A builder of small assembly machines makes about 20 pin-inserting machines a year. Each needs a vibratory-bowl pin-blowing machine beside it. An operator tips in loose pins. The feeder sorts them and blows them through hoses to two stations, where the host's grippers take them singly and upright. It stands in an indoor workshop, within arm's reach of the operator, and must roll away for cleaning. Twenty a year can't carry special tooling.

The host fixes each station's place: a face 91 mm above the floor with two M8 threads 90 mm apart. The two faces are 483 mm apart. The gripper comes from above, 55 mm left of and 86 mm behind the middle of the threads, seen from the host.

| Item | Target or limit |
|---|---|
| Pins | steel, ISO 2338, 3 × 14 mm, length ±0.5 mm, lightly oiled |
| Rate | 30 pins a minute at each station |
| Pin as offered | 5 mm free to grip; tip repeats within ±0.5 mm |
| Height of pin's top | settable from 310 to 380 mm above floor |
| Gripper room above pin | 140 mm wide, 60 mm deep |
| Overall size with stations | 950 wide × 900 deep × 1,150 mm high |
| Mass | 140 kg |
| Supply | 24 V DC, 80 W; air at 6 bar |
| Hand loads | 100 N at pick-up points and handles; 300 N on top edge of housing |
| Noise | 75 dB(A) at 1 m |
| Stop | ISO 13850, two channels, shared with host |
| Build cost | €12,000 |

## Design

**What the pins and the gripper demand**

Thirty pins a minute at two stations is one pin a second from the bowl and two seconds for each station's cycle. Pins are 13.5 to 14.5 mm long, so every pocket must take the longest and still part the shortest from the next.

The gripper needs 70 mm clear to each side of the pin. A hose can't end above the pick-up point, so the pin must be caught elsewhere and carried there.

**One bowl and one separator for two hoses**

Two tracks with two separators would be simple to control, but they double the outlet, cylinder and sensors. The cost aim decides for one. A slide with two pockets 10 mm apart crosses the track. At each end of its 10 mm stroke one pocket fills while the other stands between an air port and a hose.

The slide is 14.6 mm wide for a 14.5 mm pin. Behind a 13.5 mm pin the next one pokes 1.1 mm into the pocket, so ramps 1.3 mm deep push it back. The slide runs with 0.08 mm play. It is case-hardened 16MnCr5, ground, in a 7075 body. A 10 mm bore cylinder gives 47 N at 6 bar (78.5 mm² × 0.6 MPa).

The track falls 20° and is coated with PTFE, on which pins slide from about 9°. They accelerate at 9.81 × (0.342 − 0.158 × 0.94) = 1.9 m/s² and fill a pocket in about 0.12 s.

**Shaking the bowl within 80 W**

The bowl twists ±0.3°. Driven by force alone, 7 kg at a radius of about 80 mm and 52 Hz would need 7 × 0.08² × 327² × 0.0052 = 25 N m. A motor with an eccentric could give that, but its bearings would carry the load all day.

Leaf springs supply it instead, and a magnet only makes up the losses. Six spring-steel leaves, 2.5 mm thick and leaning 20°, join the bowl's carrier to a 47 mm steel base. They should ring at about 54 Hz, just above the drive. Flatwise bending stresses them by 3 × 206,000 × 2.5 × 0.45 / 100² = 70 MPa, and edgewise bending adds about half as much.

The lean lifts the bowl 0.15 mm at full swing. That is 0.00015 × 327² = 16 m/s², more than gravity, so the pins hop forward. The magnet gives 110 N × 183 mm / 2π = 3.2 N m at the drive frequency, against an estimated need of 2.7. Three rubber mounts keep most of the shaking out of the table.

The bowl is turned and milled from stainless steel. A casting would save metal but needs a pattern.

**Hoses that don't catch a pin**

Polyurethane hose of 6 × 4 mm guides a 3 mm pin and is too narrow for it to turn over. Each hose is pushed over a 5 mm stub. The mouth that receives the pin is 4.6 mm wide, more than the hose's bore, so there is no step facing the pin.

The bend has a 200 mm radius and lies in front of the housing. A 400 mm radius would add 200 × (1 − sin 20°) = 132 mm to the 885 mm depth and break the 900 mm limit.

**Carrying the pin clear of the hose**

The pin drops into a hardened bush in a nest. The nest slides 100 mm sideways, and a second cylinder then lifts the pin 20 mm through a fixed guide into a light beam. Clearing the gripper takes 70 mm plus 16.5 mm for the sensor round the hose, so 100 mm leaves 13.5 mm.

A swinging arm of 50 mm radius would also do it. But a stop at 20 mm radius multiplies its error by 2.5 at the pin, which must enter a 3.2 mm guide. A size 9 ball rail and end stops avoid that.

The shuttle carries about 0.3 kg at 300 mm/s. With the cylinder still pushing, each end takes at most 0.0135 + 47 × 0.004 = 0.2 J, so each has a 0.6 J shock absorber. At the home end, braking turns the carriage on its rail with about 47 × 0.022 + 51 × 0.025 = 2.3 N m and tips it with about 1.3 N m, against catalogue limits near 7.

Both stations are alike, with most of their pieces milled from aluminium. Dowels locate the pieces that line up the pin's path. Each head clamps on a 25 mm steel post, with a collar 20 mm below to catch it when the clamp is loose.

**Stand and housing without tooling**

The stand is welded 50 × 50 × 3 mm tube with levelling feet and castors. The feet stand out on arms of 12 mm steel, welded to the legs' outer corners (see hand loads), and the castors sit under the legs. The wheels hang 15 mm clear until the feet are screwed up. The table is 12 mm steel, about 26 kg. At 25 mm it would add 0.54² × 0.013 × 7,850 = 30 kg and take the estimated 124 kg past the limit.

A welded sheet housing needs jigs. Slotted 40 mm aluminium profile needs only sawing, drilling and tapping, and takes nuts anywhere. Laser-cut steel panels with foam linings close the front and rear. A polycarbonate lid covers the bowl. It weighs on its hinges with about 3.2 N m, and two 1.5 N m torque hinges hold it from about 20° up.

**Power, air and stopping**

The coil draws 2.1 A rms, so at most 2.1 × 24 = 50 W. Valves, sensors, relay and controller add 0.95 × 24 = 23 W.

A safety relay has the stop button and the host's buttons in its two channels. It cuts coil and valves, and a dump valve vents the air. No two plugs on the board are alike, which guards against plugging the coil in across the relay.

The stations' leads and air hoses pass through a slot in the table and run down behind the front legs. They leave slack loops for the shuttles.

**Building and servicing it**

1. Weld and paint the stand, then fit table and posts.
2. Build separator and drive on the bench and fit both. The track's pillar shifts 2 mm each way to set the gap to the bowl.
3. Fit valves and controller, then rails, leaves, lid and panels.
4. Build the stations, bolt them to the host and set their height.
5. Cut the hoses to length and push them on, then wire, pipe and test.

The lid opens for filling and the side door for the drive.

**Check against the brief**

- Pins: the passages suit all lengths; feeding oiled pins is to be tested.
- Rate: shuttle 0.67 s, lift 0.2 s and flight 0.1 s leave about 1 s for the valves and the gripper; the longer hose to the far station takes a little more. The bowl's output is to be tested.
- Free length: met, 6.5 mm with the shortest pin.
- Tip: met, ±0.31 mm from 0.2 mm play over 7 mm of guide.
- Height: met, 299 to 389 mm.
- Gripper room: met at the near station, with 77 mm to the side, where the second hose hangs as supplied, and 36 mm behind. At the far station it depends on that hose's final route: to be laid out, then tested. Jaws must close sideways, because a sensor tip stands 10 mm behind the pin.
- Host faces: met; the base plates lie at 103 − 12 = 91 mm and 483 mm apart, and have two M8 holes 90 mm apart. The pins are offered 55 mm left of and 86 mm behind the holes' middle.
- Size: met, 862 × 885 × 1,021 mm with lid and door shut. The feet's arms take 95 mm of the depth.
- Mass: about 124 kg by estimate; to be weighed.
- Supply: met on average, about 73 W at 24 V, and 6 bar. But the coil's peaks draw (3.5 + 0.95) × 24 = 107 W for some milliseconds: the buyer must say whether his supply bears that, or the board needs a current limiter at its input and a larger capacitor behind it.
- Hand loads: 100 N at the highest pick-up point bends the post with 100 × 228 / 1,534 = 15 MPa, and the pin guide's neck with 100 × 15.5 / 9.9 = 157 MPa. Whether the guide's glued seat, 2.4 mm deep, holds that must be worked out. The top rail sees about 6 MPa under 300 N. Pushed level at 982 mm, 300 N makes 295 N m. With feet under the legs, 225 mm from the middle, the housing and stand would hold only 112 × 9.81 × 0.225 = 247 N m about the feet's middles, and tip. So the feet stand on welded arms, 320 mm from the middle both ways. With the arms' 3.5 kg that holds 115 × 9.81 × 0.32 = 361 N m: met. When two feet carry all the weight, their arms see 564 × 99 / 1,697 = 33 MPa. It must be checked that the arms clear the host's frame and the operator's feet. The grip of the clamps and the handles are to be tested.
- Noise, and rolling away on the castors: to be tested.
- Stop: laid out in two channels for the feeder; to be tested. Only one relay contact is left to stop the host, so the relay needs a fourth.
- Cost: not costed, so the €12,000 isn't shown; quotes must settle it before release. One separator, two like stations, sawn profile and doing without moulds and dies serve it.

Weak spots, with the checks and changes that are still open:

- A new head height may need a new hose.
- The second hose is supplied hanging beside the first. It is to be replaced on site by a longer one to the far station, and only the near hose has a sensor. The longer hose isn't in the model yet; its length and bends must be fixed before release.
- Lid and door have no switches, so hands can get to the 47 N separator while it runs. A steel hood over its rod and a plastic cap round its slide's free end, both screwed on, leave no gap wider than 4 mm; clearing a jam there takes a tool. The stations' shuttles push as hard, out in the open; it must be checked that the host's guarding keeps hands away from them.
- Before the feeder rolls away, its stations must be unbolted or their hoses and leads unplugged. The castors stand under the legs, 430 mm apart from front to rear, where the feet on their arms leave room; 190 mm apart under the rails, they would resist a tilt less than half as well. The feet should still stay just clear of the floor to catch one.
- Most of the bowl's steel disc becomes chips.
- The slanted air jet in the track's cover needs a drilling jig, which is special tooling. Drilling it from below in a tilting vice must be tried instead.

design.py (build123d, millimetres) builds the pieces and their assembly, and ends with product, the parts list, where each made piece names the folder of its shop programs. Its other words: bodies: what moves as one, the first standing still; joins: how the copies of a body hold; joints: a tree, each at 0 in the pose drawn; stops: copies that meet at the end of a range; followers: pushed along until they touch; springs: their two ends; cables: drawn only; order: each copy with the way it comes from, and how far; show: about six seconds of the product at work; stands: false if it is held, hung or bolted down; mounted: what a wall, door or bench holds; part_of: the larger machine; yearly: how many are made in a year; spec: the ratings, loads, sizes and flows of such a product; drives: what moves each axis; tools: tool points with their payload. Part 1 of 5:

FILE: design.py
"""Vibratory-bowl pin-blowing machine: a bowl in a cabinet, a two-way separator, two feed tubes and two presenting fixtures."""
import math
from collections import namedtuple
from functools import cache

from build123d import *


# ---------------------------------------------------------------- screws and holes
PITCH = {3: 0.5, 4: 0.7, 5: 0.8, 6: 1, 8: 1.25, 16: 2}
TAP_DRILL = {3: 2.5, 4: 3.3, 5: 4.2, 6: 5, 8: 6.8, 16: 14}
CLEARANCE = {3: 3.4, 4: 4.5, 5: 5.5, 6: 6.6, 8: 9}
COUNTERBORE = {3: 6.2, 4: 8, 5: 9.5, 6: 11, 8: 14}
CAP_HEAD = {3: 5.5, 4: 7, 5: 8.5, 6: 10, 8: 13}  # ISO 4762
BUTTON_HEAD = {3: 5.7, 4: 7.6, 5: 9.5, 6: 10.5, 8: 14}  # ISO 7380
HEX_KEY = {3: 2, 4: 2.5, 5: 3, 6: 4, 8: 5}
NUT_FLATS = {4: 7, 5: 8, 6: 10, 8: 13, 16: 24}
WASHER = {4: (4.3, 9, 0.8), 6: (6.4, 18, 1.6), 8: (8.06, 14, 1)}  # ISO 7089, ISO 7093 and a DIN 988 shim
CLAMP_WASHER = (6.4, 17, 3)  # DIN 6340, hardened
SUNK_HEAD = 2.24  # ISO 10642, in diameters
DOWEL, DOWEL_PRESS, DOWEL_SLIP = (3, 16), 0.03, 0.02  # ISO 8734; half its length is pressed into one piece
LEAD_IN = 0.5
DRILL_POINT = 118
FACES = {"+X": (1, 0, 0), "-X": (-1, 0, 0), "+Y": (0, 1, 0), "-Y": (0, -1, 0), "+Z": (0, 0, 1), "-Z": (0, 0, -1)}

Bore = namedtuple("Bore", "at out d depth blind thread thread_depth pitch seat seat_depth sink reamed", defaults=(False, 0, 0, 0, 0, 0, 0, False))


def grid(us, vs):
    return [(u, v) for u in us for v in vs]


def both(size, about=0):
    return (about - size, about + size)


def polar(radius, angle):
    return (radius * math.cos(math.radians(angle)), radius * math.sin(math.radians(angle)))


def bores(face, level, points, d, depth, **more):
    """Holes in the face that looks toward `face` and lies at `level`; points give the other two coordinates, in x, y, z order."""
    k = "XYZ".index(face[1])
    return [Bore((*p[:k], level, *p[k:]), FACES[face], d, depth, **more) for p in points]


def clear(face, level, points, m, depth):
    return bores(face, level, points, CLEARANCE[m], depth)


def counterbored(face, level, points, m, depth, deep=None):
    return bores(face, level, points, CLEARANCE[m], depth, seat=COUNTERBORE[m], seat_depth=deep or m + 0.5)


def countersunk(face, level, points, m, depth):
    return bores(face, level, points, CLEARANCE[m], depth, sink=round(SUNK_HEAD * m + 0.05, 1))


def tapped(face, level, points, m, depth):
    """Blind: drilled three pitches deeper than the thread."""
    return bores(face, level, points, TAP_DRILL[m], depth + 3 * PITCH[m], blind=True, thread=m, thread_depth=depth, pitch=PITCH[m])


def tapped_through(face, level, points, m, depth):
    return bores(face, level, points, TAP_DRILL[m], depth, thread=m, thread_depth=depth, pitch=PITCH[m])


def reamed(face, level, points, d, depth):
    return bores(face, level, points, d, depth, reamed=True, sink=d + 2 * LEAD_IN)


def tapped_fine(face, level, points, m, pitch, depth):
    return bores(face, level, points, m - pitch, depth, thread=m, thread_depth=depth, pitch=pitch)


def dowel_seats(face, level, points):
    """Blind, and tight on the dowel."""
    return bores(face, level, points, DOWEL[0] - DOWEL_PRESS, DOWEL[1] / 2 + 1.5, blind=True, reamed=True, sink=DOWEL[0] + LEAD_IN)


def dowel_holes(face, level, points, depth):
    """Through, and a slip fit on the dowel."""
    return bores(face, level, points, DOWEL[0] + DOWEL_SLIP, depth, reamed=True, sink=DOWEL[0] + LEAD_IN)


def pinch(face, level, points, m, seat, slit, end):
    """A screw across a slit: counterbored down to `seat`, clear to `slit`, tapped on to `end` (all depths)."""
    return counterbored(face, level, points, m, slit, seat) + tapped_through(face, level, points, m, end)


# ---------------------------------------------------------------- the work
PIN_D, PIN_L, PIN_L_SCATTER = 3, 14, 0.5  # the pins that are fed, ISO 2338
PIN_WAY = 3.4  # grooves and passages that they slide through

# ---------------------------------------------------------------- stand
STAND, TUBE, TUBE_R = 500, 50, 5
TUBE_WALL = 3
LEG_Z = (100, 500)
LEG_AT = (STAND - TUBE) / 2
LEG_L, STAND_RAIL_L = LEG_Z[1] - LEG_Z[0], STAND - 2 * TUBE
PLUG, PLUG_T, PLUG_R = TUBE - 2 * TUBE_WALL - 0.3, 12, 3  # plates let into the legs' ends
CAP_OFFSET = 5  # the table screw stands clear of the cabinet's post
PAD, PAD_T, CASTOR_Y = (50, 70), 10, 215  # the pads end flush with the legs
CASTOR_BOLTS = grid(both(19), both(28))
CASTOR_PLATE_T, CASTOR_WHEEL, CASTOR_TREAD, CASTOR_TRAIL, CASTOR_DROP = 2, 50, 25, 26, 50
FORK_T, FORK_TOP, FORK_SKIRT, FORK_CHEEK, FORK_W, FORK_FOLD = 2.5, -15, 8, 18, 34, 5
FOOT_D, FOOT_RIM, FOOT_TOP, FOOT_HEX, FOOT_STEM = 100, 16, (55, 23), (32, 40), 130
FOOT_AT = 320  # out on arms, so that a push on the housing's top edge doesn't tip it
FOOT_REACH = FOOT_AT - LEG_AT
FOOT_ARM_HOLES = tapped_through("+Z", PLUG_T, [(FOOT_REACH, FOOT_REACH)], 16, PLUG_T)
LEG_CAP_HOLES = tapped_through("+Z", PLUG_T, [(-CAP_OFFSET, -CAP_OFFSET)], 8, PLUG_T)
PAD_HOLES = tapped_through("+Z", PAD_T, CASTOR_BOLTS, 6, PAD_T)
CASTOR_HOLES = clear("-Z", -CASTOR_PLATE_T, CASTOR_BOLTS, 6, CASTOR_PLATE_T)

# ---------------------------------------------------------------- cabinet
CABINET, CABINET_H, TABLE_T = 540, 470, 12
TABLE_TOP = LEG_Z[1] + TABLE_T
CABINET_TOP, CABINET_MID = TABLE_TOP + CABINET_H, TABLE_TOP + CABINET_H / 2
PROFILE, PROFILE_R, PROFILE_CORE = 40, 1.5, TAP_DRILL[8]  # 40 x 40 profile with slot 8
SLOT, SLOT_LIP, SLOT_ROOM, SLOT_SHOULDER, SLOT_DEEP = 8.2, 4.5, 20, 8, 12.5
PROFILE_VOID, PROFILE_VOID_AT = 5, 15
OUTER, INNER, FRAME_AT = CABINET / 2, CABINET / 2 - PROFILE, (CABINET - PROFILE) / 2
POST_CAP_T = 3
CABINET_POST_L, CABINET_RAIL_L = CABINET_H - POST_CAP_T, 2 * INNER
RAIL_LEVELS = (PROFILE / 2, CABINET_H - PROFILE / 2)
KEY_HOLE = 7  # the key reaches the corner screws through the posts
CABINET_POST_HOLES = [h for face in ("+X", "+Y") for h in bores(face, PROFILE / 2, grid([0], RAIL_LEVELS), KEY_HOLE, PROFILE)]
CABINET_POST_HOLES += tapped_through("-Z", 0, [(0, 0)], 8, 18)
CABINET_RAIL_HOLES = tapped_through("+X", INNER, [(0, 0)], 8, 22) + tapped_through("-X", -INNER, [(0, 0)], 8, 22)

OPENING = (2 * INNER, CABINET_H - 2 * PROFILE)
PANEL, PANEL_T = (OPENING[0] - 1, OPENING[1] - 1), 1.5
BLOCK_W, BLOCK_H, BLOCK_BACK, BLOCK_SCREW = 20, 20, 15, 12.5  # twist-in panel blocks for slot 8
PANEL_COLUMNS = [(OPENING[0] - 2 * BLOCK_SCREW) * (k / 3 - 0.5) for k in range(4)]
PANEL_ROWS = [(OPENING[1] - 2 * BLOCK_SCREW) * (k / 3 - 0.5) for k in range(4)]
PANEL_SCREWS = grid(PANEL_COLUMNS, PANEL_ROWS[::3]) + grid(PANEL_COLUMNS[::3], PANEL_ROWS[1:3])
PANEL_HOLES = clear("+Z", 0, PANEL_SCREWS, 4, PANEL_T)
LINING, LINING_T = (410, 340), 10  # sound-deadening foam

SERVICE_FACE, SERVICE_FLANGE, SERVICE_R = 231, 32, 1.5  # the right panel is set back so that its fittings stay inside the frame
SERVICE_SCREWS = (-170, 0, 170)
STOP_AT, RESET_AT, HOST_AT, INTERLOCK_AT = (-160, 110), (-100, 110), (-160, -140), (-100, -140)  # y, and z from the middle
REGULATOR_AT = (70, -30)  # outside, where its shut-off, knob, gauge and drain are at hand
AIR_AT = (-30, REGULATOR_AT[1])
STOP_D, BULKHEAD_D, REGULATOR_SCREWS = 22, 16, 9
SERVICE_HOLES = bores("+X", 0, [STOP_AT], STOP_D + 0.4, PANEL_T) + bores("+X", 0, [RESET_AT, HOST_AT, INTERLOCK_AT, AIR_AT], BULKHEAD_D + 0.4, PANEL_T)
REGULATOR_HOLES = clear("-X", -PANEL_T, grid(both(REGULATOR_SCREWS, REGULATOR_AT[0]), [REGULATOR_AT[1]]), 4, PANEL_T)
SERVICE_FLANGE_HOLES = [h for face, z in (("+Z", PANEL_T - OPENING[1] / 2), ("-Z", OPENING[1] / 2 - PANEL_T))
                        for h in clear(face, z, grid([FRAME_AT - SERVICE_FACE], SERVICE_SCREWS), 5, PANEL_T)]

# Left leaves: a leaf's origin is its middle, x across it, y up and z outward.
LEAF, LEAF_GAP, DOOR_PROFILE, DOOR_R = (227, 386), 4, 30, 1  # the door's inner corner swings 1.4 clear of the front leaf
LEAF_AT = (LEAF[0] + LEAF_GAP) / 2
DOOR_GROOVE, DOOR_VOID, DOOR_VOID_AT = (3.4, 8), 8.5, 8.75
DOOR_RAIL_L = LEAF[0] - 2 * DOOR_PROFILE
STILE_AT, DOOR_RAIL_AT = (LEAF[0] - DOOR_PROFILE) / 2, (LEAF[1] - DOOR_PROFILE) / 2
DOOR_PANEL, DOOR_PANEL_T = (DOOR_RAIL_L + 14, LEAF[1] - 2 * DOOR_PROFILE + 14), 3
HINGE_AT, HINGE_H, HINGE_T, HINGE_KNUCKLE, HINGE_PIN, HINGE_SCREWS = 90, 40, 5, 12, 5, 12.5
HINGE_Y, HINGE_REACH, DOOR_OPEN = INNER - 0.5, (33.5, 28.5), 184
HINGE_LEVELS = [z for at in both(HINGE_AT) for z in both(HINGE_SCREWS, at)]
STILE_HOLES = countersunk("-Y", -DOOR_PROFILE / 2, grid([0], both(DOOR_RAIL_AT)), 5, DOOR_PROFILE)
HINGE_STILE_HOLES = STILE_HOLES + tapped_through("+X", DOOR_PROFILE / 2, grid([0], HINGE_LEVELS), 5, DOOR_PROFILE)
DOOR_RAIL_HOLES = tapped_through("+Z", DOOR_RAIL_L / 2, [(0, 0)], 5, 16) + tapped_through("-Z", -DOOR_RAIL_L / 2, [(0, 0)], 5, 16)
PULL_AT, PULL_CUTOUT, PULL_PITCH = 43, (46, 75), (37, 88)
PULL_BEZEL, PULL_T, PULL_MOUTH, PULL_MOUTH_AT, PULL_DEEP = (65, 110), 5, (28, 69), -6, 22
SHELL_FLANGE, SHELL_CUP, SHELL_RISE, SHELL_BOSS = (61, 110), (40, 72), 23.5, 15
PULL_SCREWS = grid(both(PULL_PITCH[0] / 2), both(PULL_PITCH[1] / 2))
DOOR_PANEL_HOLES = clear("-Z", -DOOR_PANEL_T / 2, [(PULL_AT + x, y) for x, y in PULL_SCREWS], 3, DOOR_PANEL_T)
LEAF_PANEL_HOLES = clear("+Z", DOOR_PANEL_T / 2, grid(both(PULL_PITCH[0] / 2, -PULL_AT), [PULL_PITCH[1] * k for k in (-0.5, 0.5, 1.5)]), 4, DOOR_PANEL_T)
SHELL_HOLES = clear("+Z", SHELL_BOSS, PULL_SCREWS, 4, SHELL_BOSS)
PANE, PANE_T, PANE_DROP = (62, 90), 2, 6  # closes the opening in the front leaf
FIXING_H, FIXING_T, FIXING_Y = 36, 6, (-30, 25)  # holds the front leaf to its post
FIXING_STEP = PROFILE - DOOR_PROFILE
FIXING_HOLES = clear("+X", FIXING_T, [(-PROFILE / 2, 0)], 5, FIXING_T)
FIXING_HOLES += clear("+X", FIXING_T, grid([INNER - LEAF_AT - STILE_AT], both(HINGE_SCREWS)), 5, FIXING_T + FIXING_STEP)
CATCH_Y, CATCH_RISE, STRIKE = 60, 37, (30, 16, 1.2)  # magnetic catch

LID, LID_Y, LID_T, LID_SUNK, LID_OPEN = (458, 456), 1, 5, 3, 100  # it lies inside the top frame
LID_RESTS, REST_R, REST_T = 150, PROFILE / 2 - LID_SUNK - LID_T, 16
HANDLE_Y, HANDLE_W, HANDLE_L, HANDLE_H, HANDLE_GRIP, HANDLE_BAR, HANDLE_TOE = 213.5, 25, 141, 42, 100, 5, 16
HANDLE_SCREWS = both(60)
# Two torque hinges stand inside the front rail; the gap along them stays under 4 at every angle of the lid
LID_HINGES, LID_HINGE_W, BARREL_D, BARREL_PIN, BARREL_BACK, BARREL_DOWN = both(150), 50, 12, 6, 7, 6.5
LID_LEAF_T, LID_LEAF_REACH, RAIL_LEAF_SCREWS, LID_LEAF_SCREWS, LID_NOTCH_R = 3, (22, 34), both(7), both(19), 3.2
LID_PIVOT, LID_UNDER, SLOT_UNDER = BARREL_BACK - INNER, BARREL_DOWN - LID_SUNK - LID_T, BARREL_DOWN - PROFILE / 2
RAIL_LEAF_HOLES = clear("+Y", LID_LEAF_T - BARREL_BACK, grid(RAIL_LEAF_SCREWS, [SLOT_UNDER]), 5, LID_LEAF_T)
LID_LEAF_HOLES = clear("-Z", LID_UNDER - LID_LEAF_T, grid(LID_LEAF_SCREWS, [21]), 4, LID_LEAF_T)
REST_HOLE = counterbored("+Z", REST_T, [(0, 0)], 5, REST_T, 10)
LID_HINGE_HOLES = clear("+Z", 0, [(x + h.at[0], LID_PIVOT + h.at[1]) for x in LID_HINGES for h in LID_LEAF_HOLES], 4, LID_T)
LID_HANDLE_HOLES = clear("-Z", -LID_T, grid(HANDLE_SCREWS, [HANDLE_Y]), 6, LID_T)

# ---------------------------------------------------------------- feed tubes: polyurethane hose 6 x 4, cut to length once the heads are set in height
FEED_D, FEED_WALL, FEED_R, FEED_SLOPE = 6, 1, 200, 20
STUB, STUB_GRIP, STUB_MOUTH, STUB_CONE = (5, 15), 0.08, 4.6, 60  # the hose is stretched over a stub at each end; the mouth that takes the pin is wider than its bore
FEED_X, FEED_GAP, FEED_Y, FEED_END, FEED_BEND_Z = -99, 20, -404, 397, 498
SLOPE_SIN, SLOPE_COS = math.sin(math.radians(FEED_SLOPE)), math.cos(math.radians(FEED_SLOPE))
BEND_TOP = (FEED_Y + FEED_R * (1 - SLOPE_SIN), FEED_BEND_Z + FEED_R * SLOPE_COS)
FRONT_TUBE_AT = grid(both(FEED_GAP / 2, FEED_X), [BEND_TOP[1] + (PANEL_T / 2 - OUTER - BEND_TOP[0]) * SLOPE_SIN / SLOPE_COS - CABINET_MID])
FRONT_TUBE_HOLES = bores("+Z", 0, FRONT_TUBE_AT, FEED_D + 2, PANEL_T)
LINING_WINDOW = (40, 20)
RING_Z, RING_H, RING_W, RING_L, RING_TURN, RING_STEP = 475, 19, 33, 42, -40, (6, 2.5)

# ---------------------------------------------------------------- small air cylinders, bore 10, rod M4, ports M5
ROD_D, ROD_GRIP, THIN_NUT = 4, 4, 2
MINI, MINI_DEAD, MINI_ROD, MINI_SCREWS, MINI_PORTS = (15, 24), 26, 15, 6, (16, 9)  # free-mount body; its length is MINI_DEAD + stroke
MINI_HOLES = counterbored("-X", -MINI[0] / 2, grid(both(MINI_SCREWS), [-MINI_SCREWS]), 3, MINI[0])
MINI_SWITCH = (-6, 13)
PEN_L, PEN_CAP, PEN_CAPS, PEN_BARREL, PEN_NOSE, PEN_PORTS = 171, 12, (13, 11), 11, 10, (-6.5, -165.5)
PEN_STROKE, PEN_PISTON, PISTON_T = 125, -34, 4  # the shuttle uses the middle of this stroke, and ends on a stop both ways
REED_AT, REED_LEAD = (-22, -150), (8.5, 24)
FITTING_H, FITTING_THREAD, HOSE = 14, 3, 4

# ---------------------------------------------------------------- separator: x across, y up the slope, origin in the middle of the slide
SEPARATOR_AT, SEPARATOR_STROKE = 130, FEED_GAP / 2
SLIDE_X, SLIDE_W, SLIDE_H, SLIDE_PLAY = (-25, 30), PIN_L + PIN_L_SCATTER + 0.1, 10, 0.08
RAMP_DEEP, RAMP_ANGLE, RAMP_R = 1.3, 24, 4.2  # ramps beside each pocket push the next pin back, which stands up to 1.1 into it
RAMP_APEX = RAMP_DEEP + PIN_WAY / 2 * math.tan(math.radians(RAMP_ANGLE))
POCKETS = (0, SEPARATOR_STROKE)
STOP_PIN_X, STOP_PIN, STOP_PIN_PRESS, STOP_SLOT_W = -18, (4, 16), 0.025, 5  # a dowel in a slot ends the stroke both ways
STOP_SLOT = (STOP_PIN_X - STOP_PIN[0] / 2, STOP_PIN_X + STOP_PIN[0] / 2 + SEPARATOR_STROKE)
PUSHER_STROKE = 15
PUSHER_SPARE = (PUSHER_STROKE - SEPARATOR_STROKE) / 2
BODY_X, BODY_Y, BODY_Z = both(26), (-28, 22), (-15, SLIDE_H / 2)
TRACK_W, TRACK_Z, TONGUE_END = 20, (-10, 2), 42
SEPARATOR_CYLINDER = SLIDE_X[1] - ROD_GRIP + MINI_ROD + PUSHER_SPARE
SHELF_END, SHELF_W = SEPARATOR_CYLINDER + 14, 28
SOCKET_DEEP, BLOW_Y, TRACK_SCREWS = 12, 15, 6
OUTLET_BORE, STUB_SHANK = PIN_WAY + 0.2, SOCKET_DEEP + 3
OUTLETS = both(FEED_GAP / 2)
COVER_Y, COVER_T, COVER_SCREWS = (-22, 22), 4, grid(both(20), both(15))
GUARD_T, GUARD_X, GUARD_Y, GUARD_TOE, GUARD_RELIEF = 1, (27, 46), 15, -7, 2  # a hood over the pusher's rod, held by the cover's screws
ROD_GUARD_HOLES = clear("+Z", BODY_Z[1] + COVER_T + GUARD_T, COVER_SCREWS, 4, GUARD_T)
SLIDE_CAP_X, SLIDE_CAP_Y, SLIDE_CAP_ROOM = (-40, BODY_X[0]), both(17), (18, 13, 11)  # closed round the slide's free end, which comes out 9
SLIDE_CAP_SCREWS = grid(both(12), [-10.5])
SLIDE_CAP_HOLES = counterbored("-X", SLIDE_CAP_X[0], SLIDE_CAP_SCREWS, 3, SLIDE_CAP_X[1] - SLIDE_CAP_X[0])
SLIDE_CAP_VENT = bores("-X", SLIDE_CAP_X[0], [(0, 0)], 3.5, 4)
TONGUE_HOLES = clear("-Z", BODY_Z[0], grid(both(TRACK_SCREWS), [34]), 4, TRACK_Z[0] - BODY_Z[0])
BLOW_PORTS = [h._replace(depth=1 - BODY_Z[0]) for h in tapped("-Z", BODY_Z[0], grid(OUTLETS, [BLOW_Y]), 5, 6)]
TUBE_SCREW_HOLES = tapped_through("-Z", BODY_Z[0], grid(OUTLETS, [BODY_Y[0] + SOCKET_DEEP / 2]), 4, -BODY_Z[0] - 2)
SEPARATOR_HOLES = [
    *TONGUE_HOLES, *BLOW_PORTS, *TUBE_SCREW_HOLES,
    *tapped("+Z", BODY_Z[1], COVER_SCREWS, 4, 10),
    *tapped("-X", BODY_X[0], SLIDE_CAP_SCREWS, 3, 6),
    *reamed("+Z", -SLIDE_H / 2, [(STOP_PIN_X, 0)], STOP_PIN[0] - STOP_PIN_PRESS, -SLIDE_H / 2 - BODY_Z[0]),
    *tapped_through("+Z", -MINI[0] / 2, grid([SEPARATOR_CYLINDER + MINI_SCREWS], both(MINI_SCREWS)), 3, -MINI[0] / 2 - BODY_Z[0]),
    *bores("-Y", BODY_Y[0], grid(OUTLETS, [0]), OUTLET_BORE, -BODY_Y[0] - 2, seat=FEED_D + 0.1, seat_depth=SOCKET_DEEP),
    *bores("-Y", BODY_Y[0], grid(OUTLETS, [0]), 2.8, BLOW_Y - BODY_Y[0] - 1.5),
    *bores("+Y", BODY_Y[1], [(0, 0)], PIN_WAY, BODY_Y[1] - 2, sink=PIN_WAY + 2 * LEAD_IN)]
SLIDE_HOLES = bores("+Y", SLIDE_W / 2, grid(POCKETS, [0]), PIN_WAY, SLIDE_W)
SLIDE_HOLES += tapped("+X", SLIDE_X[1], [(0, 0)], 4, 7)
SEPARATOR_COVER_HOLES = clear("+Z", BODY_Z[1] + COVER_T, COVER_SCREWS, 4, COVER_T)
TRACK_COVER_Y, TRACK_COVER_T, TRACK_COVER_SCREWS = (BODY_Y[1] + 0.5, 146), 10, grid(both(TRACK_SCREWS), (50, 128))
QUEUE_SENSOR_Y, QUEUE_SENSOR_L, QUEUE_SENSOR_PITCH = 116, 30, 0.5
QUEUE_RELIEF = (10, 2)  # keeps the track's own metal out of the sensor's range
TRACK_FLARE = (6, 12)  # width and length of the track's mouth
TRACK_RELIEF = (6.5, 150)  # x and y where its corner is cut back, to clear the bowl
JET_Y, JET_D, JET_ANGLE, JET_L = 140, 1.5, 30, 10  # the track is coated with PTFE, on which pins slide from 9 degrees; a steady jet hurries them
VENT_D, VENT_Y, VENT_PITCH, VENT_COUNT = 2.5, 28, 13, 7  # the jet's air leaves downhill, through the cover
TRACK_ROD_Y, TRACK_ROD_Z, TRACK_ROD_D, TRACK_ROD_X = 92, -15, 20, (-57, 14)
TRACK_HOLES = tapped_through("+Z", TRACK_Z[1], grid(both(TRACK_SCREWS), (TONGUE_HOLES[0].at[1], TRACK_ROD_Y)), 4, TRACK_Z[1] - TRACK_Z[0])
TRACK_HOLES += tapped_through("+Z", TRACK_Z[1], TRACK_COVER_SCREWS, 3, TRACK_Z[1] - TRACK_Z[0])
TRACK_COVER_HOLES = clear("+Z", TRACK_Z[1] + TRACK_COVER_T, TRACK_COVER_SCREWS, 3, TRACK_COVER_T)
VENT_HOLES = bores("+Z", TRACK_Z[1] + TRACK_COVER_T, [(0, VENT_Y + k * VENT_PITCH) for k in range(VENT_COUNT)], VENT_D, TRACK_COVER_T)
QUEUE_SENSOR_HOLE = bores("+Z", TRACK_Z[1] + TRACK_COVER_T, [(0, QUEUE_SENSOR_Y)], 5 - QUEUE_SENSOR_PITCH, TRACK_COVER_T,
                          thread=5, thread_depth=TRACK_COVER_T, pitch=QUEUE_SENSOR_PITCH)
JET_PORT = tapped("+Z", TRACK_Z[1] + TRACK_COVER_T, [(0, JET_Y)], 5, 4)
JET_WAY = Vector(0, *polar(1, JET_ANGLE + 180))
JET_HOLE = [Bore(tuple(Vector(0, JET_Y, TRACK_Z[1] + 4) + JET_WAY * JET_L), tuple(JET_WAY), JET_D, JET_L, blind=True)]
TRACK_ROD_FLAT = TRACK_Z[0] - TRACK_ROD_Z
TRACK_ROD_HOLES = counterbored("-Z", -TRACK_ROD_D / 2, grid(both(TRACK_SCREWS), [0]), 4, TRACK_ROD_D, 5)
SEPARATOR = Pos(FEED_X, BEND_TOP[0] + SEPARATOR_AT * SLOPE_COS, BEND_TOP[1] + SEPARATOR_AT * SLOPE_SIN) * Rot(FEED_SLOPE, 0, 0)

# The pillar's origin is the middle of its clamp's bore.
PILLAR_T, PILLAR_HEAD, PILLAR_NOSE, PILLAR_COLUMN, PILLAR_SLIT, PILLAR_FILLET = 16, 30, -23, (14, 54), 3, 8
PILLAR_AT = (SEPARATOR * Pos(TRACK_ROD_X[0] + PILLAR_T / 2, TRACK_ROD_Y, TRACK_ROD_Z)).position
PILLAR_FOOT, PILLAR_SCREWS = TABLE_TOP - PILLAR_AT.Z, (23, 45)
PILLAR_SETTING = 2  # it shifts so far each way on the table, to set the track's gap to the bowl; the track tilts on its rod to set the step
PILLAR_PINCH = clear("+Z", PILLAR_HEAD / 2, [(0, -16.5)], 5, PILLAR_HEAD / 2 - PILLAR_SLIT / 2)
PILLAR_PINCH += tapped_through("+Z", PILLAR_HEAD / 2, [PILLAR_PINCH[0].at[:2]], 5, PILLAR_HEAD)
PILLAR_BORE = reamed("+X", PILLAR_T / 2, [(0, 0)], TRACK_ROD_D, PILLAR_T)
PILLAR_FOOT_HOLES = tapped("-Z", PILLAR_FOOT, grid([0], PILLAR_SCREWS), 6, 16)

# ---------------------------------------------------------------- bowl and its drive
BOWL_R, BOWL_FOOT_R, BOWL_H, BOWL_RIM, BOWL_FLOOR = 130, 97, 57, 11, 6
TRACK_STEP, TRACK_RISE, HALF_TURNS = 10, 14, range(-2, 6)  # the spiral: width and rise a turn; it is made of half circles, and the first two lie level with the floor
TRACK_BANK, GUTTER_R, GUTTER_DEEP, GUTTER_AT = 15, 4, 1.3, 4.2  # the track leans toward its wall, into a gutter in which the pins run
TRACK_END = BOWL_FLOOR + TRACK_RISE * HALF_TURNS.stop / 2
OUTLET_R, OUTLET_W, OUTLET_END, OUTLET_Z = 120, 3.8, -40, both(2, TRACK_END)
FUNNEL_W, FUNNEL_END, OUTLET_SEAT = 8, -18, 6  # the outlet's mouth is wider than the ledge before it
BOWL_WELL_R, BOWL_NOTCH, BOWL_NOTCH_R = 84, -108.5, 3.2
OUTLET_SEAT_Y = (OUTLET_END - BOWL_NOTCH_R, OUTLET_SEAT)  # the cover's seat runs past the notch's round, so that the rim ends blunt
REJECT_D, REJECT_LEDGE, REJECT_ANGLES, REJECT_Z = 16, GUTTER_AT + 1.3, (162, 176), TRACK_END - TRACK_RISE + 1.5  # a scallop, longer than two pins, narrows the track to one file
BOWL_AT = (FEED_X + OUTLET_R, 45)
TRACK_GAP, OUTLET_STEP = 2, 1.5  # the outlet swings 0.6 in that gap, and the mounts sag 0.4 of that step
TRACK_TOP = (BOWL_AT[1] + OUTLET_END - TRACK_GAP - SEPARATOR.position.Y) / SLOPE_COS
BOWL_Z = round(SEPARATOR.position.Z + TRACK_TOP * SLOPE_SIN - PIN_WAY / 2 / SLOPE_COS + OUTLET_STEP - OUTLET_Z[0])
SPIGOT_D, SPIGOT_H, BOWL_SCREWS = 20, 4.5, [polar(40, a) for a in (90, 210, 330)]
WIPER_AT, WIPER_TURN, WIPER_L, WIPER_FOOT, WIPER_DROP, WIPER_T, WIPER_SCREW = (116.8, 10), 120, 24, 15, 12, 1, (4, -10)
WIPER = Pos(*WIPER_AT, BOWL_H) * Rot(0, 0, WIPER_TURN)
WIPER_HOLES = clear("+Z", WIPER_T, [WIPER_SCREW], 3, WIPER_T)
OUTLET_COVER_X, OUTLET_COVER_Y, OUTLET_SCREWS = (-125, -110), (-39.5, -3), grid([-114], (-26, -35))
OUTLET_COVER_HOLES = clear("+Z", OUTLET_Z[1] + WIPER_T, OUTLET_SCREWS, 3, WIPER_T)
BOWL_FLOOR_HOLES = countersunk("+Z", BOWL_FLOOR, BOWL_SCREWS, 6, BOWL_FLOOR)
BOWL_RIM_HOLES = tapped("+Z", BOWL_H, [tuple((WIPER * Pos(*WIPER_SCREW)).position)[:2]], 3, 6) + tapped("+Z", OUTLET_Z[1], OUTLET_SCREWS, 3, 6)
CONE_D, CONE_TOP_D, CONE_H, CONE_EDGE = 166, 30, 13, 4  # it reaches to the foot of the track, so that no pin passes inside that

MOUNT_D, MOUNT_H, MOUNT_STUD, MOUNT_PLATE = 30, 20, 20, 2
BASE_D, BASE_H, BASE_EDGE = 220, 47, 1
BASE_Z = TABLE_TOP + MOUNT_H + BASE_H
CARRIER_D, CARRIER_T = 200, 15
PACK_ANGLES, PACK_R, LEAF_LEAN = (30, 150, 270), 80, 20
SPRING_W, SPRING_T, SPRING_SPAN, SPRING_PAD, SPACER_T, CLAMP_T = 28, 2.5, 118, 18, 1, 4
SPRING_WAIST, BOWL_HZ = 18, 52  # the leaves bend flatwise and edgewise; six with this waist ring at 54 Hz, and the drive is set just under that
PACK_Z, PACK_HALF = (BASE_Z + BOWL_Z - CARRIER_T) / 2, SPRING_T + SPACER_T / 2
PACK_SEAT = (Pos(0, 0, PACK_Z - BASE_Z) * Rot(LEAF_LEAN, 0, 0) * Pos(0, -PACK_HALF, -SPRING_SPAN / 2)).position
SPRING_BLOCK_H, SPRING_BLOCK_HEEL, SPRING_BLOCK_SCREWS, SPRING_BOLTS = 25, -30, (-10.5, -23), both(6.5)
SPRING_BLOCK_HOLES = counterbored("+Z", SPRING_BLOCK_H, grid([0], SPRING_BLOCK_SCREWS), 6, SPRING_BLOCK_H)
SPRING_SEAT_HOLES = [h._replace(out=(0, *polar(1, LEAF_LEAN))) for h in tapped("+Y", PACK_SEAT.Y, grid(SPRING_BOLTS, [PACK_SEAT.Z]), 6, 13)]
SPRING_HOLES = clear("+Z", SPRING_T, grid(SPRING_BOLTS, both(SPRING_SPAN / 2)), 6, SPRING_T)
BOWL_SWING = 0.3
BOWL_LEAD = round(2 * math.pi * PACK_R * math.tan(math.radians(LEAF_LEAN)))
MAGNET, MAGNET_FOOT, MAGNET_GAP, COIL = (76, 30, 70), (50, 54, 8), 1, (50, 56, 40)
ARMATURE_T, ARMATURE_SCREWS = 15, grid(both(25), [0])
MAGNET_Z = BOWL_Z - CARRIER_T - ARMATURE_T - MAGNET_GAP - MAGNET[2]
MAGNET_PLATE_D, MAGNET_PLATE_T, MAGNET_SCREWS = 120, 8, grid(both(18), both(21))
STILTS, STILT_D = [polar(48, a + 60) for a in PACK_ANGLES], 16  # shims under the plate set the magnet's gap
STILT_L = MAGNET_Z - MAGNET_PLATE_T - WASHER[8][2] - BASE_Z
MOUNTS = [polar(85, a + 60) for a in PACK_ANGLES]
COIL_WAY, COIL_WAY_D = (-72, 0), 12
SHROUD_T, SHROUD_H, SHROUD_DROP, SHROUD_SEAM = 1, 180, 30, 1
SHROUD_R, SHROUD_ANGLES = BASE_D / 2 + 0.1, (60, 180, 300)


def pack_screws(side):
    """Where the spring blocks are screwed: side 1 on the base, -1 under the carrier."""
    return [tuple((Rot(0, 0, a) * Pos(PACK_R, side * y)).position)[:2] for a in PACK_ANGLES for y in SPRING_BLOCK_SCREWS]


def radial(hole, radius, z):
    return [hole._replace(at=(*polar(radius, a), z), out=(*polar(1, a), 0)) for a in SHROUD_ANGLES]


BASE_HOLES = [*tapped("+Z", 0, pack_screws(1), 6, 13), *tapped("+Z", 0, STILTS, 8, 14), *bores("+Z", 0, [COIL_WAY], COIL_WAY_D, BASE_H),
              *tapped("-Z", -BASE_H, MOUNTS, 8, MOUNT_STUD + 2)]
BASE_RIM_HOLES = radial(tapped("+X", 0, [(0, 0)], 4, 10)[0], BASE_D / 2, -SHROUD_DROP / 2)
SHROUD_HOLES = radial(clear("+X", 0, [(0, 0)], 5, 2 * SHROUD_T)[0], SHROUD_R + SHROUD_T, -SHROUD_DROP / 2)
CARRIER_HOLES = tapped_through("+Z", 0, pack_screws(-1) + BOWL_SCREWS + ARMATURE_SCREWS, 6, CARRIER_T)
CARRIER_HOLES += tapped_through("+Z", SPIGOT_H, [(0, 0)], 8, SPIGOT_H + CARRIER_T)
ARMATURE_HOLES = counterbored("-Z", -ARMATURE_T, ARMATURE_SCREWS, 6, ARMATURE_T)
MAGNET_HOLES = clear("-Z", -MAGNET_PLATE_T, MAGNET_SCREWS, 5, MAGNET_PLATE_T)
STILT_HOLES = clear("+Z", 0, STILTS, 8, MAGNET_PLATE_T)

# ---------------------------------------------------------------- valves and sensor boxes on the table
ROW_Y = -140  # their front faces
VALVES_X, VALVES, VALVE_PITCH, VALVE_COUNT, VALVE_ROWS, VALVE_SCREWS = 50, (140, 66, 32), 16, 8, (10, 23), grid(both(76), (10, 56))
SENSOR_BOX_X, SENSOR_BOX, SENSOR_PITCH, SENSOR_SCREWS = -95, (100, 34, 24), 12, grid(both(44), [26])
AMPLIFIER_XS, AMPLIFIER, AMPLIFIER_PORTS, AMPLIFIER_SCREWS = (-182, -162), (10, 66, 32), (12, 22), grid([9], (12, 54))
RELAY_AT, RELAY, RELAY_SCREWS = (190, 40), (45, 76, 111), grid([0], both(43))
PORT_L, FOOT_T = 6, 4
CABLE_SLOT_X, CABLE_SLOT_Y, CABLE_SLOT_W, TRIM_T = (-196, 150), -172, 34, 1.5
VALVE_HOLES = clear("+Z", FOOT_T, VALVE_SCREWS, 4, FOOT_T)
SENSOR_BOX_HOLES = counterbored("+Z", SENSOR_BOX[2], SENSOR_SCREWS, 4, SENSOR_BOX[2], SENSOR_BOX[2] - FOOT_T)
RELAY_HOLES = clear("+Z", FOOT_T, RELAY_SCREWS, 4, FOOT_T)
AMPLIFIER_HOLES = clear("+Z", FOOT_T, AMPLIFIER_SCREWS, 3, FOOT_T)

# ---------------------------------------------------------------- controller: origin in the middle of its back
CONTROLLER_AT, CASE, CASE_WALL, CASE_R = (-157, -128, 332), (92, 54, 164), 2, 11
TAB_W, TAB_L, TAB_SLOT, TAB_SCREWS = 50, 14, 15, grid(both(12), both(89))
KEYPAD, KEYPAD_T, KEYPAD_Z = (46, 80), 2, -33
KNOB_AT, KNOB_D, KNOB_H = (-28, -14), 15, 10
CASE_LID_T, BOSS_D, BOSS_PILOT = 1.5, 7, 2.3
CASE_LID_SCREWS = [(-5, -77), (-5, 77), (-87, -77), (-84, 74)]
BOARD, BOARD_T, BOARD_AT, BOARD_RISE, BOARD_HOLE = (130, 72), 1.6, (-46, -3), 8, 3.2
BOARD_SCREWS = grid((-60, 0, 60), both(31))
PLUGS = {"host": (-44, 23), "stop": (-25, 23), "coil": (-12, 23), "valves": (-30, -25), "sensors": (30, -25), "knob": (56, 10), "keypad": (-57, -6)}
PLUG_H, PLUG_BEND_ROOM = 10, 28  # a plug, and the room over it for its cable's bend
BOARD_Y = CASE_WALL + BOARD_RISE - CASE[1] / 2
ENTRY_AT, ENTRY_D, ENTRY_LIP, TRUNK_D = (0, 40), 25, (30, 2), 5  # cable entry in the hanger
ENTRY_WAYS = [polar(6, 18 + 72 * n) for n in range(5)]
LOOM_CLAMP, LOOM_CLAMP_Z, LOOM_WINDOW = (44, 8, 16), 372, (39, 4.4)  # behind each front leg
HANGER_W, HANGER_T, HANGER_R, HANGER_FOOT, HANGER_SCREWS = 46, 5, 6, 50, grid([38], both(12))
HANGER_Z = (-CASE[2] / 2 - TAB_L, LEG_Z[1] - CONTROLLER_AT[2])
TAB_HOLES = clear("-X", -CASE_WALL, TAB_SCREWS, 4, CASE_WALL)
CASE_LID_HOLES = clear("+Y", CASE[1] / 2, CASE_LID_SCREWS, 3, CASE_LID_T)
HANGER_FOOT_HOLES = clear("-Z", HANGER_Z[1] - HANGER_T, HANGER_SCREWS, 6, HANGER_T)
HANGER_ENTRY = bores("-X", 0, [ENTRY_AT], ENTRY_D, HANGER_T)
HANGER_TAPS = tapped_through("-X", 0, TAB_SCREWS, 4, HANGER_T)


def shifted(points, by):
    return [(x + by[0], y + by[1]) for x, y in points]


TABLE_SCREW_HOLES = countersunk("+Z", 0, grid(both(LEG_AT - CAP_OFFSET), both(LEG_AT - CAP_OFFSET)), 8, TABLE_T)
TABLE_POST_HOLES = countersunk("-Z", -TABLE_T, grid(both(FRAME_AT), both(FRAME_AT)), 8, TABLE_T)
TABLE_PILLAR_HOLES = bores("-Z", -TABLE_T, shifted(grid([0], PILLAR_SCREWS), tuple(PILLAR_AT)), 6 + 2 * PILLAR_SETTING, TABLE_T)
TABLE_CUT_HOLES = bores("+Z", 0, shifted([COIL_WAY], BOWL_AT), 2 * COIL_WAY_D, TABLE_T)
TABLE_HOLES = [
    *TABLE_SCREW_HOLES, *TABLE_POST_HOLES, *TABLE_PILLAR_HOLES, *clear("+Z", 0, shifted(MOUNTS, BOWL_AT), 8, TABLE_T),
    *tapped_through("+Z", 0, shifted(HANGER_SCREWS, CONTROLLER_AT), 6, TABLE_T),
    *tapped_through("+Z", 0, shifted(VALVE_SCREWS, (VALVES_X, ROW_Y)) + shifted(SENSOR_SCREWS, (SENSOR_BOX_X, ROW_Y)) + shifted(RELAY_SCREWS, RELAY_AT), 4, TABLE_T),
    *tapped_through("+Z", 0, [p for x in AMPLIFIER_XS for p in shifted(AMPLIFIER_SCREWS, (x, ROW_Y))], 3, TABLE_T)]

# ---------------------------------------------------------------- fixture stand: origin on the post's axis, on top of the base plate
POST_XS, POST_Y, POST_Z = (-134, 349), -490, 103
BASE_PLATE, BASE_PLATE_T, BASE_PLATE_CORNER = (110, 48), 12, 3
POST_D, POST_L, POST_PLAY = 25, 240, 0.03
SOCKET_D, SOCKET_H, SOCKET_FLANGE, SOCKET_FLANGE_T, SOCKET_SCREWS = 46, 58, 70, 8, grid(both(29), [0])
SOCKET_CUT, SOCKET_CUT_END, SLIT = (25, 27), -12, 3
PINCH_AT, PINCH_SEAT = 17.5, 6.5
COLLAR_H, COLLAR_Z, COLLAR_TURN = 12, 231, 105
HOST_HOLES = counterbored("+Z", 0, grid(both(45), [0]), 8, BASE_PLATE_T, 6)  # M8 screws of the host machine
BASE_PLATE_HOLES = counterbored("-Z", -BASE_PLATE_T, SOCKET_SCREWS, 6, BASE_PLATE_T)
SOCKET_FLANGE_HOLES = tapped_through("-Z", 0, SOCKET_SCREWS, 6, SOCKET_FLANGE_T)
SOCKET_PINCH = pinch("+Y", SOCKET_D / 2, grid([PINCH_AT], (35, 50)), 5, SOCKET_D / 2 - PINCH_SEAT, SOCKET_D / 2, SOCKET_D - 4)
COLLAR_PINCH = pinch("+Y", SOCKET_D / 2, [(PINCH_AT, 0)], 5, SOCKET_D / 2 - PINCH_SEAT, SOCKET_D / 2, SOCKET_D - 4)

# ---------------------------------------------------------------- fixture head: origin on the post's axis, under the deck
HEAD_Z, DECK_X, DECK_Y, DECK_T = 323, both(95), (28, 97), 12
NOTCH_X, NOTCH_Y, NOTCH_R = (-75, 80), 73, 4.5
BACK_T, BACK_H = 10, 60
CLAMP_W, CLAMP_FLANGE, CLAMP_BODY, CLAMP_NOSE = 80, 13, 35, -25
CLAMP_LEVELS = both(18, -BACK_H / 2)
CLAMP_SCREWS = grid(both(30), CLAMP_LEVELS)
GUSSET, GUSSET_T, GUSSET_LAND = 40, 10, 10
GUSSET_X, GUSSET_SCREWS, GUSSET_TOE = DECK_X[1] - GUSSET_T / 2, (52, 72), -33
PIN_X, PIN_Y, SHUTTLE_STROKE, LIFT_STROKE = FEED_X + FEED_GAP / 2 - POST_XS[0], FEED_Y - POST_Y, 100, 20
PICK_X = PIN_X - SHUTTLE_STROKE
RAIL_X, RAIL_Y, RAIL_W, RAIL_H, RAIL_PITCH, RAIL_SEAT = (-85, 75), 62, 9, 6.5, 20, 3.5  # miniature profile rail, size 9
RAIL_SCREWS = grid([RAIL_X[0] + RAIL_PITCH * (k + 0.5) for k in range(8)], [RAIL_Y])
RAIL_Z, RAIL_PLAY = DECK_T - 1, 0.2  # the rail lies against the front wall of a groove in the deck, and the carriage against that of one in the nest
CARRIAGE, CARRIAGE_TOP = (29, 20, 8), RAIL_Z + 10
RAIL_GROOVE, CARRIAGE_GROOVE = ((RAIL_Y - w / 2, RAIL_Y + w / 2 + RAIL_PLAY) for w in (RAIL_W, CARRIAGE[1]))
NEST_X, NEST_Y, NEST_Z, NEST_LUG = (29, 72), (47, 95), (14, 47.5), (52, 34, 23)  # the lug's x, y and z begin there
CARRIAGE_X = sum(NEST_X) / 2
CARRIAGE_SCREWS = grid(both(5, CARRIAGE_X), both(7.5, RAIL_Y))
ROD_Y, ROD_Z = 40, 32
HOME_PIN = (4, 20)  # the nest's stop under the nipple
HOME_PIN_AT = (NEST_X[1] + HOME_PIN[0] / 2, 49.5)
JOINT_L, JOINT_D, JOINT_SOCKET, JOINT_STUD = 27, 12, 6, 8
BUSH, BUSH_HEAD, BUSH_SCREW_Z = (3.1, 6, 16), (9, 2.5), 36  # DIN 172 drill bush
EJECTOR_D, EJECTOR_Z, EJECTOR_PIN_L = 10, (-2, 10), 30
LIFT_Z = EJECTOR_Z[0] + ROD_GRIP - MINI_ROD
BRACKET_X, BRACKET_Y, BRACKET_T, BRACKET_TOE = (PIN_X + MINI[0] / 2, 73), both(10, PIN_Y), (6, 4), -22
BRACKET_SCREWS = grid([66], both(5, PIN_Y))
DAMPER_D, DAMPER_PITCH, DAMPER_L, DAMPER_STROKE = 6, 0.5, 35, 4  # a threaded shock absorber brakes the shuttle at each end
PLUNGER_D, PLUNGER_L, PLUNGER_PLAY = 3.5, 10, 0.06
PICK_DAMPER_AT = (87, 29)  # its body is the nest's stop at the pick-up end
HOME_DAMPER_AT, DAMPER_SPARE = (87, 5), 0.5  # in the deck, under the bridge; it meets the lift bracket and has stroke to spare at the home pin
GUIDE_PLAY, GUIDE_ROOF, GUIDE_CHEEK, GUIDE_FOOT, GUIDE_R = 0.5, 2.5, 4, (46, 22), 8.5  # the guide block is hollow, so that the nest runs into it
GUIDE_X, GUIDE_STEP = (NEST_X[0] - SHUTTLE_STROKE, NEST_X[1] - SHUTTLE_STROKE), NEST_LUG[0] - SHUTTLE_STROKE
GUIDE_TOP = NEST_Z[1] + GUIDE_PLAY + GUIDE_ROOF
GUIDE_LEG_X, GUIDE_LEG_Y = (-84, -76), (68.5, 82.5)  # a second leg carries the roof next to the pin guide, between the sensor brackets
GUIDE_SCREWS, GUIDE_DOWELS = [(-43, 42), (-80, 72)], [(-33, 42), (-80, 79)]
PIN_GUIDE_D, PIN_GUIDE_SEAT, PIN_GUIDE_TOP, PIN_GUIDE_BORE = 5.6, 5, 59, 3.2
CYLINDER_PLATE_T, CYLINDER_PLATE_H, END_SCREWS = 5, 45, grid((42, 80), [DECK_T / 2])
BRIDGE_X, BRIDGE_Y, BRIDGE_Z, BRIDGE_SLIT, BRIDGE_PILLAR_T = (34, 107.5), (69, DECK_Y[1]), (54.5, 64.5), 1.5, 8
BRIDGE_SCREWS, BRIDGE_DOWELS = (grid([DECK_X[1] + BRIDGE_PILLAR_T / 2], both(y, sum(BRIDGE_Y) / 2)) for y in (4, 10.5))
END_DOWELS = grid((33, RAIL_Y), [DECK_T / 2])
NIPPLE_D, NIPPLE_COLLAR, NIPPLE_Z, NIPPLE_VENT = 10, 12, (NEST_Z[1] + 0.5, FEED_END - HEAD_Z), 3
BEAM_Z, ARM_W, ARM_END, ARM_Z, ARM_CORNER = 64.5, 20, -49, (58, 70), 12

ARM_T, ARM_R, ARM_SHELF, ARM_REACH = 3, 3, 16, (22.5, 32)  # reach of the front and the rear bracket
ARM_SCREWS = grid(both(5, DECK_X[0] + ARM_W / 2), [5])
FIBRE_HEAD, FIBRE_LEAD, FIBRE_NECKS, FIBRE_SLEEVES, FIBRE_TURNS = 7, 33, (9.5, 0), (49.5, 33), (60, 163)

CLAMP_HOLES = counterbored("-Y", DECK_Y[0] - CLAMP_FLANGE, CLAMP_SCREWS, 6, CLAMP_FLANGE)
CLAMP_PINCH = pinch("-X", -CLAMP_BODY / 2, grid([-18.5], CLAMP_LEVELS), 5, 5.5, CLAMP_BODY / 2, CLAMP_BODY)
POST_CLAMP_HOLES = CLAMP_HOLES + CLAMP_PINCH + reamed("+Z", 0, [(0, 0)], POST_D, BACK_H)
DECK_SCREWS = grid((-70, -15, 40, 75), [DECK_Y[0] + BACK_T / 2])
BACK_PLATE_HOLES = [*tapped_through("+Y", DECK_Y[0] + BACK_T, CLAMP_SCREWS, 6, BACK_T), *tapped("+Z", 0, DECK_SCREWS, 4, 11),
                    *tapped("+Y", DECK_Y[0] + BACK_T, grid(both(GUSSET_X), [GUSSET_TOE]), 3, 6)]
GUSSET_TOE_HOLE = counterbored("+Y", DECK_Y[0] + BACK_T + 21, [(0, GUSSET_TOE)], 3, 21, 14)
GUSSET_HOLES = GUSSET_TOE_HOLE + tapped("+Z", 0, grid([0], GUSSET_SCREWS), 4, 10)
DECK_TOP_HOLES = counterbored("+Z", DECK_T, DECK_SCREWS + grid(both(GUSSET_X), GUSSET_SCREWS), 4, DECK_T)
DECK_GUIDE_HOLES = clear("-Z", 0, GUIDE_SCREWS, 3, DECK_T)
DECK_DOWEL_SEATS = dowel_seats("+X", DECK_X[1], END_DOWELS)
DECK_HOLES = [*DECK_TOP_HOLES, *DECK_GUIDE_HOLES, *tapped_through("+Z", RAIL_Z, RAIL_SCREWS, 3, RAIL_Z), *DECK_DOWEL_SEATS,
              *dowel_holes("+Z", DECK_T, GUIDE_DOWELS, DECK_T), *reamed("+Z", DECK_T, [HOME_PIN_AT], HOME_PIN[0] - STOP_PIN_PRESS, DECK_T),
              *tapped("-X", DECK_X[0], END_SCREWS, 4, 9), *tapped("+X", DECK_X[1], END_SCREWS, 4, 10),
              *tapped_fine("+X", DECK_X[1], [HOME_DAMPER_AT], DAMPER_D, DAMPER_PITCH, DECK_X[1] - NOTCH_X[1]),
              *tapped("-Y", DECK_Y[0], ARM_SCREWS, 3, 8), *tapped("+Y", DECK_Y[1], ARM_SCREWS, 3, 8)]
RAIL_HOLES = counterbored("+Z", RAIL_Z + RAIL_H, RAIL_SCREWS, 3, RAIL_H, RAIL_SEAT)
CYLINDER_X = DECK_X[0] - CYLINDER_PLATE_T
CYLINDER_PLATE_SCREW_HOLES = countersunk("-X", CYLINDER_X, END_SCREWS, 4, CYLINDER_PLATE_T)
CYLINDER_PLATE_HOLES = [*CYLINDER_PLATE_SCREW_HOLES, *tapped_fine("-X", CYLINDER_X, [PICK_DAMPER_AT], DAMPER_D, DAMPER_PITCH, CYLINDER_PLATE_T),
                        *bores("-X", CYLINDER_X, [(ROD_Y, ROD_Z)], 8.2, CYLINDER_PLATE_T, sink=8.2 + 2 * LEAD_IN)]
BRIDGE_PILLAR_SCREW_HOLES = counterbored("+X", DECK_X[1] + BRIDGE_PILLAR_T, END_SCREWS, 4, BRIDGE_PILLAR_T)
BRIDGE_DOWEL_SEATS = dowel_seats("+Z", BRIDGE_Z[0], BRIDGE_DOWELS)
BRIDGE_PILLAR_HOLES = [*BRIDGE_PILLAR_SCREW_HOLES, *dowel_holes("+X", DECK_X[1] + BRIDGE_PILLAR_T, END_DOWELS, BRIDGE_PILLAR_T),
                       *tapped("+Z", BRIDGE_Z[0], BRIDGE_SCREWS, 3, 11), *BRIDGE_DOWEL_SEATS]
BRIDGE_T = BRIDGE_Z[1] - BRIDGE_Z[0]
BRIDGE_SCREW_HOLES = counterbored("+Z", BRIDGE_Z[1], BRIDGE_SCREWS, 3, BRIDGE_T)
BRIDGE_PINCH = counterbored("-X", BRIDGE_X[0], [(74.5, sum(BRIDGE_Z) / 2)], 3, PIN_X - BRIDGE_X[0])
BRIDGE_HOLES = [*BRIDGE_SCREW_HOLES, *BRIDGE_PINCH, *tapped("-X", BRIDGE_X[0], [BRIDGE_PINCH[0].at[1:]], 3, 21),
                *reamed("+Z", BRIDGE_Z[1], [(PIN_X, PIN_Y)], NIPPLE_D, BRIDGE_T), *dowel_holes("+Z", BRIDGE_Z[1], BRIDGE_DOWELS, BRIDGE_T)]
NIPPLE_HOLES = bores("+Y", NIPPLE_D / 2, [(0, NIPPLE_VENT)], 1.5, NIPPLE_D / 2)  # lets the blow air out
NEST_CARRIAGE_HOLES = counterbored("+Z", NEST_Z[1], CARRIAGE_SCREWS, 3, NEST_Z[1] - CARRIAGE_TOP, 9)
NEST_HOLES = [
    *NEST_CARRIAGE_HOLES, *tapped("-Z", NEST_Z[0], BRACKET_SCREWS, 3, 8),
    *bores("+Z", NEST_Z[1], [(PIN_X, PIN_Y)], BUSH[1], BUSH[2] + 2, seat=BUSH_HEAD[0] + 0.2, seat_depth=BUSH_HEAD[1], reamed=True),
    *bores("-Z", NEST_Z[0], [(PIN_X, PIN_Y)], EJECTOR_D + 1, NEST_Z[1] - NEST_Z[0] - BUSH[2], seat=EJECTOR_D + 1, seat_depth=NEST_Z[1] - NEST_Z[0] - BUSH[2]),
    *tapped_through("+Y", NEST_Y[1], [(PIN_X, BUSH_SCREW_Z)], 3, NEST_Y[1] - PIN_Y - 2),
    *tapped_through("+X", NEST_X[1], [(ROD_Y, ROD_Z)], 4, NEST_X[1] - NEST_LUG[0])]
BRACKET_TOP_HOLES = clear("-Z", NEST_Z[0] - BRACKET_T[1], BRACKET_SCREWS, 3, BRACKET_T[1])
BRACKET_HOLES = BRACKET_TOP_HOLES + tapped_through("-X", BRACKET_X[0], grid(both(MINI_SCREWS, PIN_Y), [LIFT_Z - MINI_SCREWS]), 3, BRACKET_T[0])
GUIDE_DOWEL_SEATS = dowel_seats("-Z", DECK_T, GUIDE_DOWELS)
GUIDE_HOLES = [*tapped_through("-Z", DECK_T, GUIDE_SCREWS[:1], 3, GUIDE_FOOT[1] - DECK_T), *tapped("-Z", DECK_T, GUIDE_SCREWS[1:], 3, 10), *GUIDE_DOWEL_SEATS,
               *bores("+Z", GUIDE_TOP, [(PICK_X, PIN_Y)], PIN_GUIDE_SEAT, GUIDE_ROOF, reamed=True),
               *bores("+Y", NEST_Y[1] + GUIDE_PLAY + GUIDE_CHEEK, [(PICK_X, BUSH_SCREW_Z)], 4, GUIDE_CHEEK)]
FRONT_ARM_HOLES = clear("-Y", DECK_Y[0] - ARM_T, ARM_SCREWS, 3, ARM_T)
REAR_ARM_HOLES = clear("+Y", DECK_Y[1] + ARM_T, ARM_SCREWS, 3, ARM_T)
FIBRE_HOLES = (clear("-Y", DECK_Y[0] - ARM_REACH[0], [(PICK_X, BEAM_Z)], 4, ARM_T), clear("+Y", DECK_Y[1] + ARM_REACH[1], [(PICK_X, BEAM_Z)], 4, ARM_T))


# ================================================================ features
def slab(xs, ys, zs, mode=Mode.ADD):
    """A block between two values of x, of y and of z."""
    with Locations((sum(xs) / 2, sum(ys) / 2, sum(zs) / 2)):
        Box(abs(xs[1] - xs[0]), abs(ys[1] - ys[0]), abs(zs[1] - zs[0]), mode=mode)


def peg(d, span, at=(0, 0), axis="Z", mode=Mode.ADD):
    """A cylinder along an axis, over span; at gives the other two coordinates."""
    k = "XYZ".index(axis)
    with Locations((*at[:k], sum(span) / 2, *at[k:])):
        Cylinder(d / 2, abs(span[1] - span[0]), rotation=((0, 90, 0), (90, 0, 0), (0, 0, 0))[k], mode=mode)


def hexagon(flats, span, mode=Mode.ADD):
    with BuildSketch(Plane.XY.offset(span[0])) as section:
        RegularPolygon(flats / 2, 6, major_radius=False)
    extrude(Plane.XY.offset(span[0]) * section.sketch_local, span[1] - span[0], dir=(0, 0, 1), mode=mode)


def outline(points, plane=Plane.XY):
    """A sketch through points; a third number rounds that corner."""
    with BuildSketch(plane) as sketch:
        with BuildLine():
            Polyline([p[:2] for p in points], close=True)
        make_face()
        for x, y, radius in (p for p in points if len(p) > 2):
            fillet(sketch.vertices().sort_by_distance((x, y, 0))[0], radius)
    return sketch.sketch


def turned(points):
    """Revolves a half section (radius, z) about z."""
    revolve(outline(points, Plane.XZ), Axis.Z)


def mouth(hole):
    return Location(Plane(hole.at, z_dir=hole.out))


@cache
def bore_shape(hole):
    r, side = (hole.thread or hole.d) / 2, []
    if hole.seat:
        side += [(hole.seat / 2, 0), (hole.seat / 2, -hole.seat_depth), (r, -hole.seat_depth)]
    else:
        side += [(hole.sink / 2, 0), (r, r - hole.sink / 2)] if hole.sink else [(r, 0)]
    if hole.thread and hole.blind:
        side += [(r, -hole.thread_depth), (hole.d / 2, -hole.thread_depth)]
        r = hole.d / 2
    point = r / math.tan(math.radians(DRILL_POINT / 2)) if hole.blind else 0
    points = dict.fromkeys([(0, 0), *side, (r, -hole.depth), (0, -hole.depth - point)])
    return Solid.revolve(Face(Wire.make_polygon([(x, 0, z) for x, z in points])), 360, Axis.Z)


def drill(holes):
    """Cuts a table of holes from the piece that is being built."""
    for size in sorted({h.d for h in holes}):
        add([bore_shape(h._replace(at=0, out=0)).moved(mouth(h)) for h in holes if h.d == size], mode=Mode.SUBTRACT)


def seats(holes):
    """Where the screws' heads bear."""
    return [mouth(h) * Pos(0, 0, -h.seat_depth) for h in holes if not h.thread]
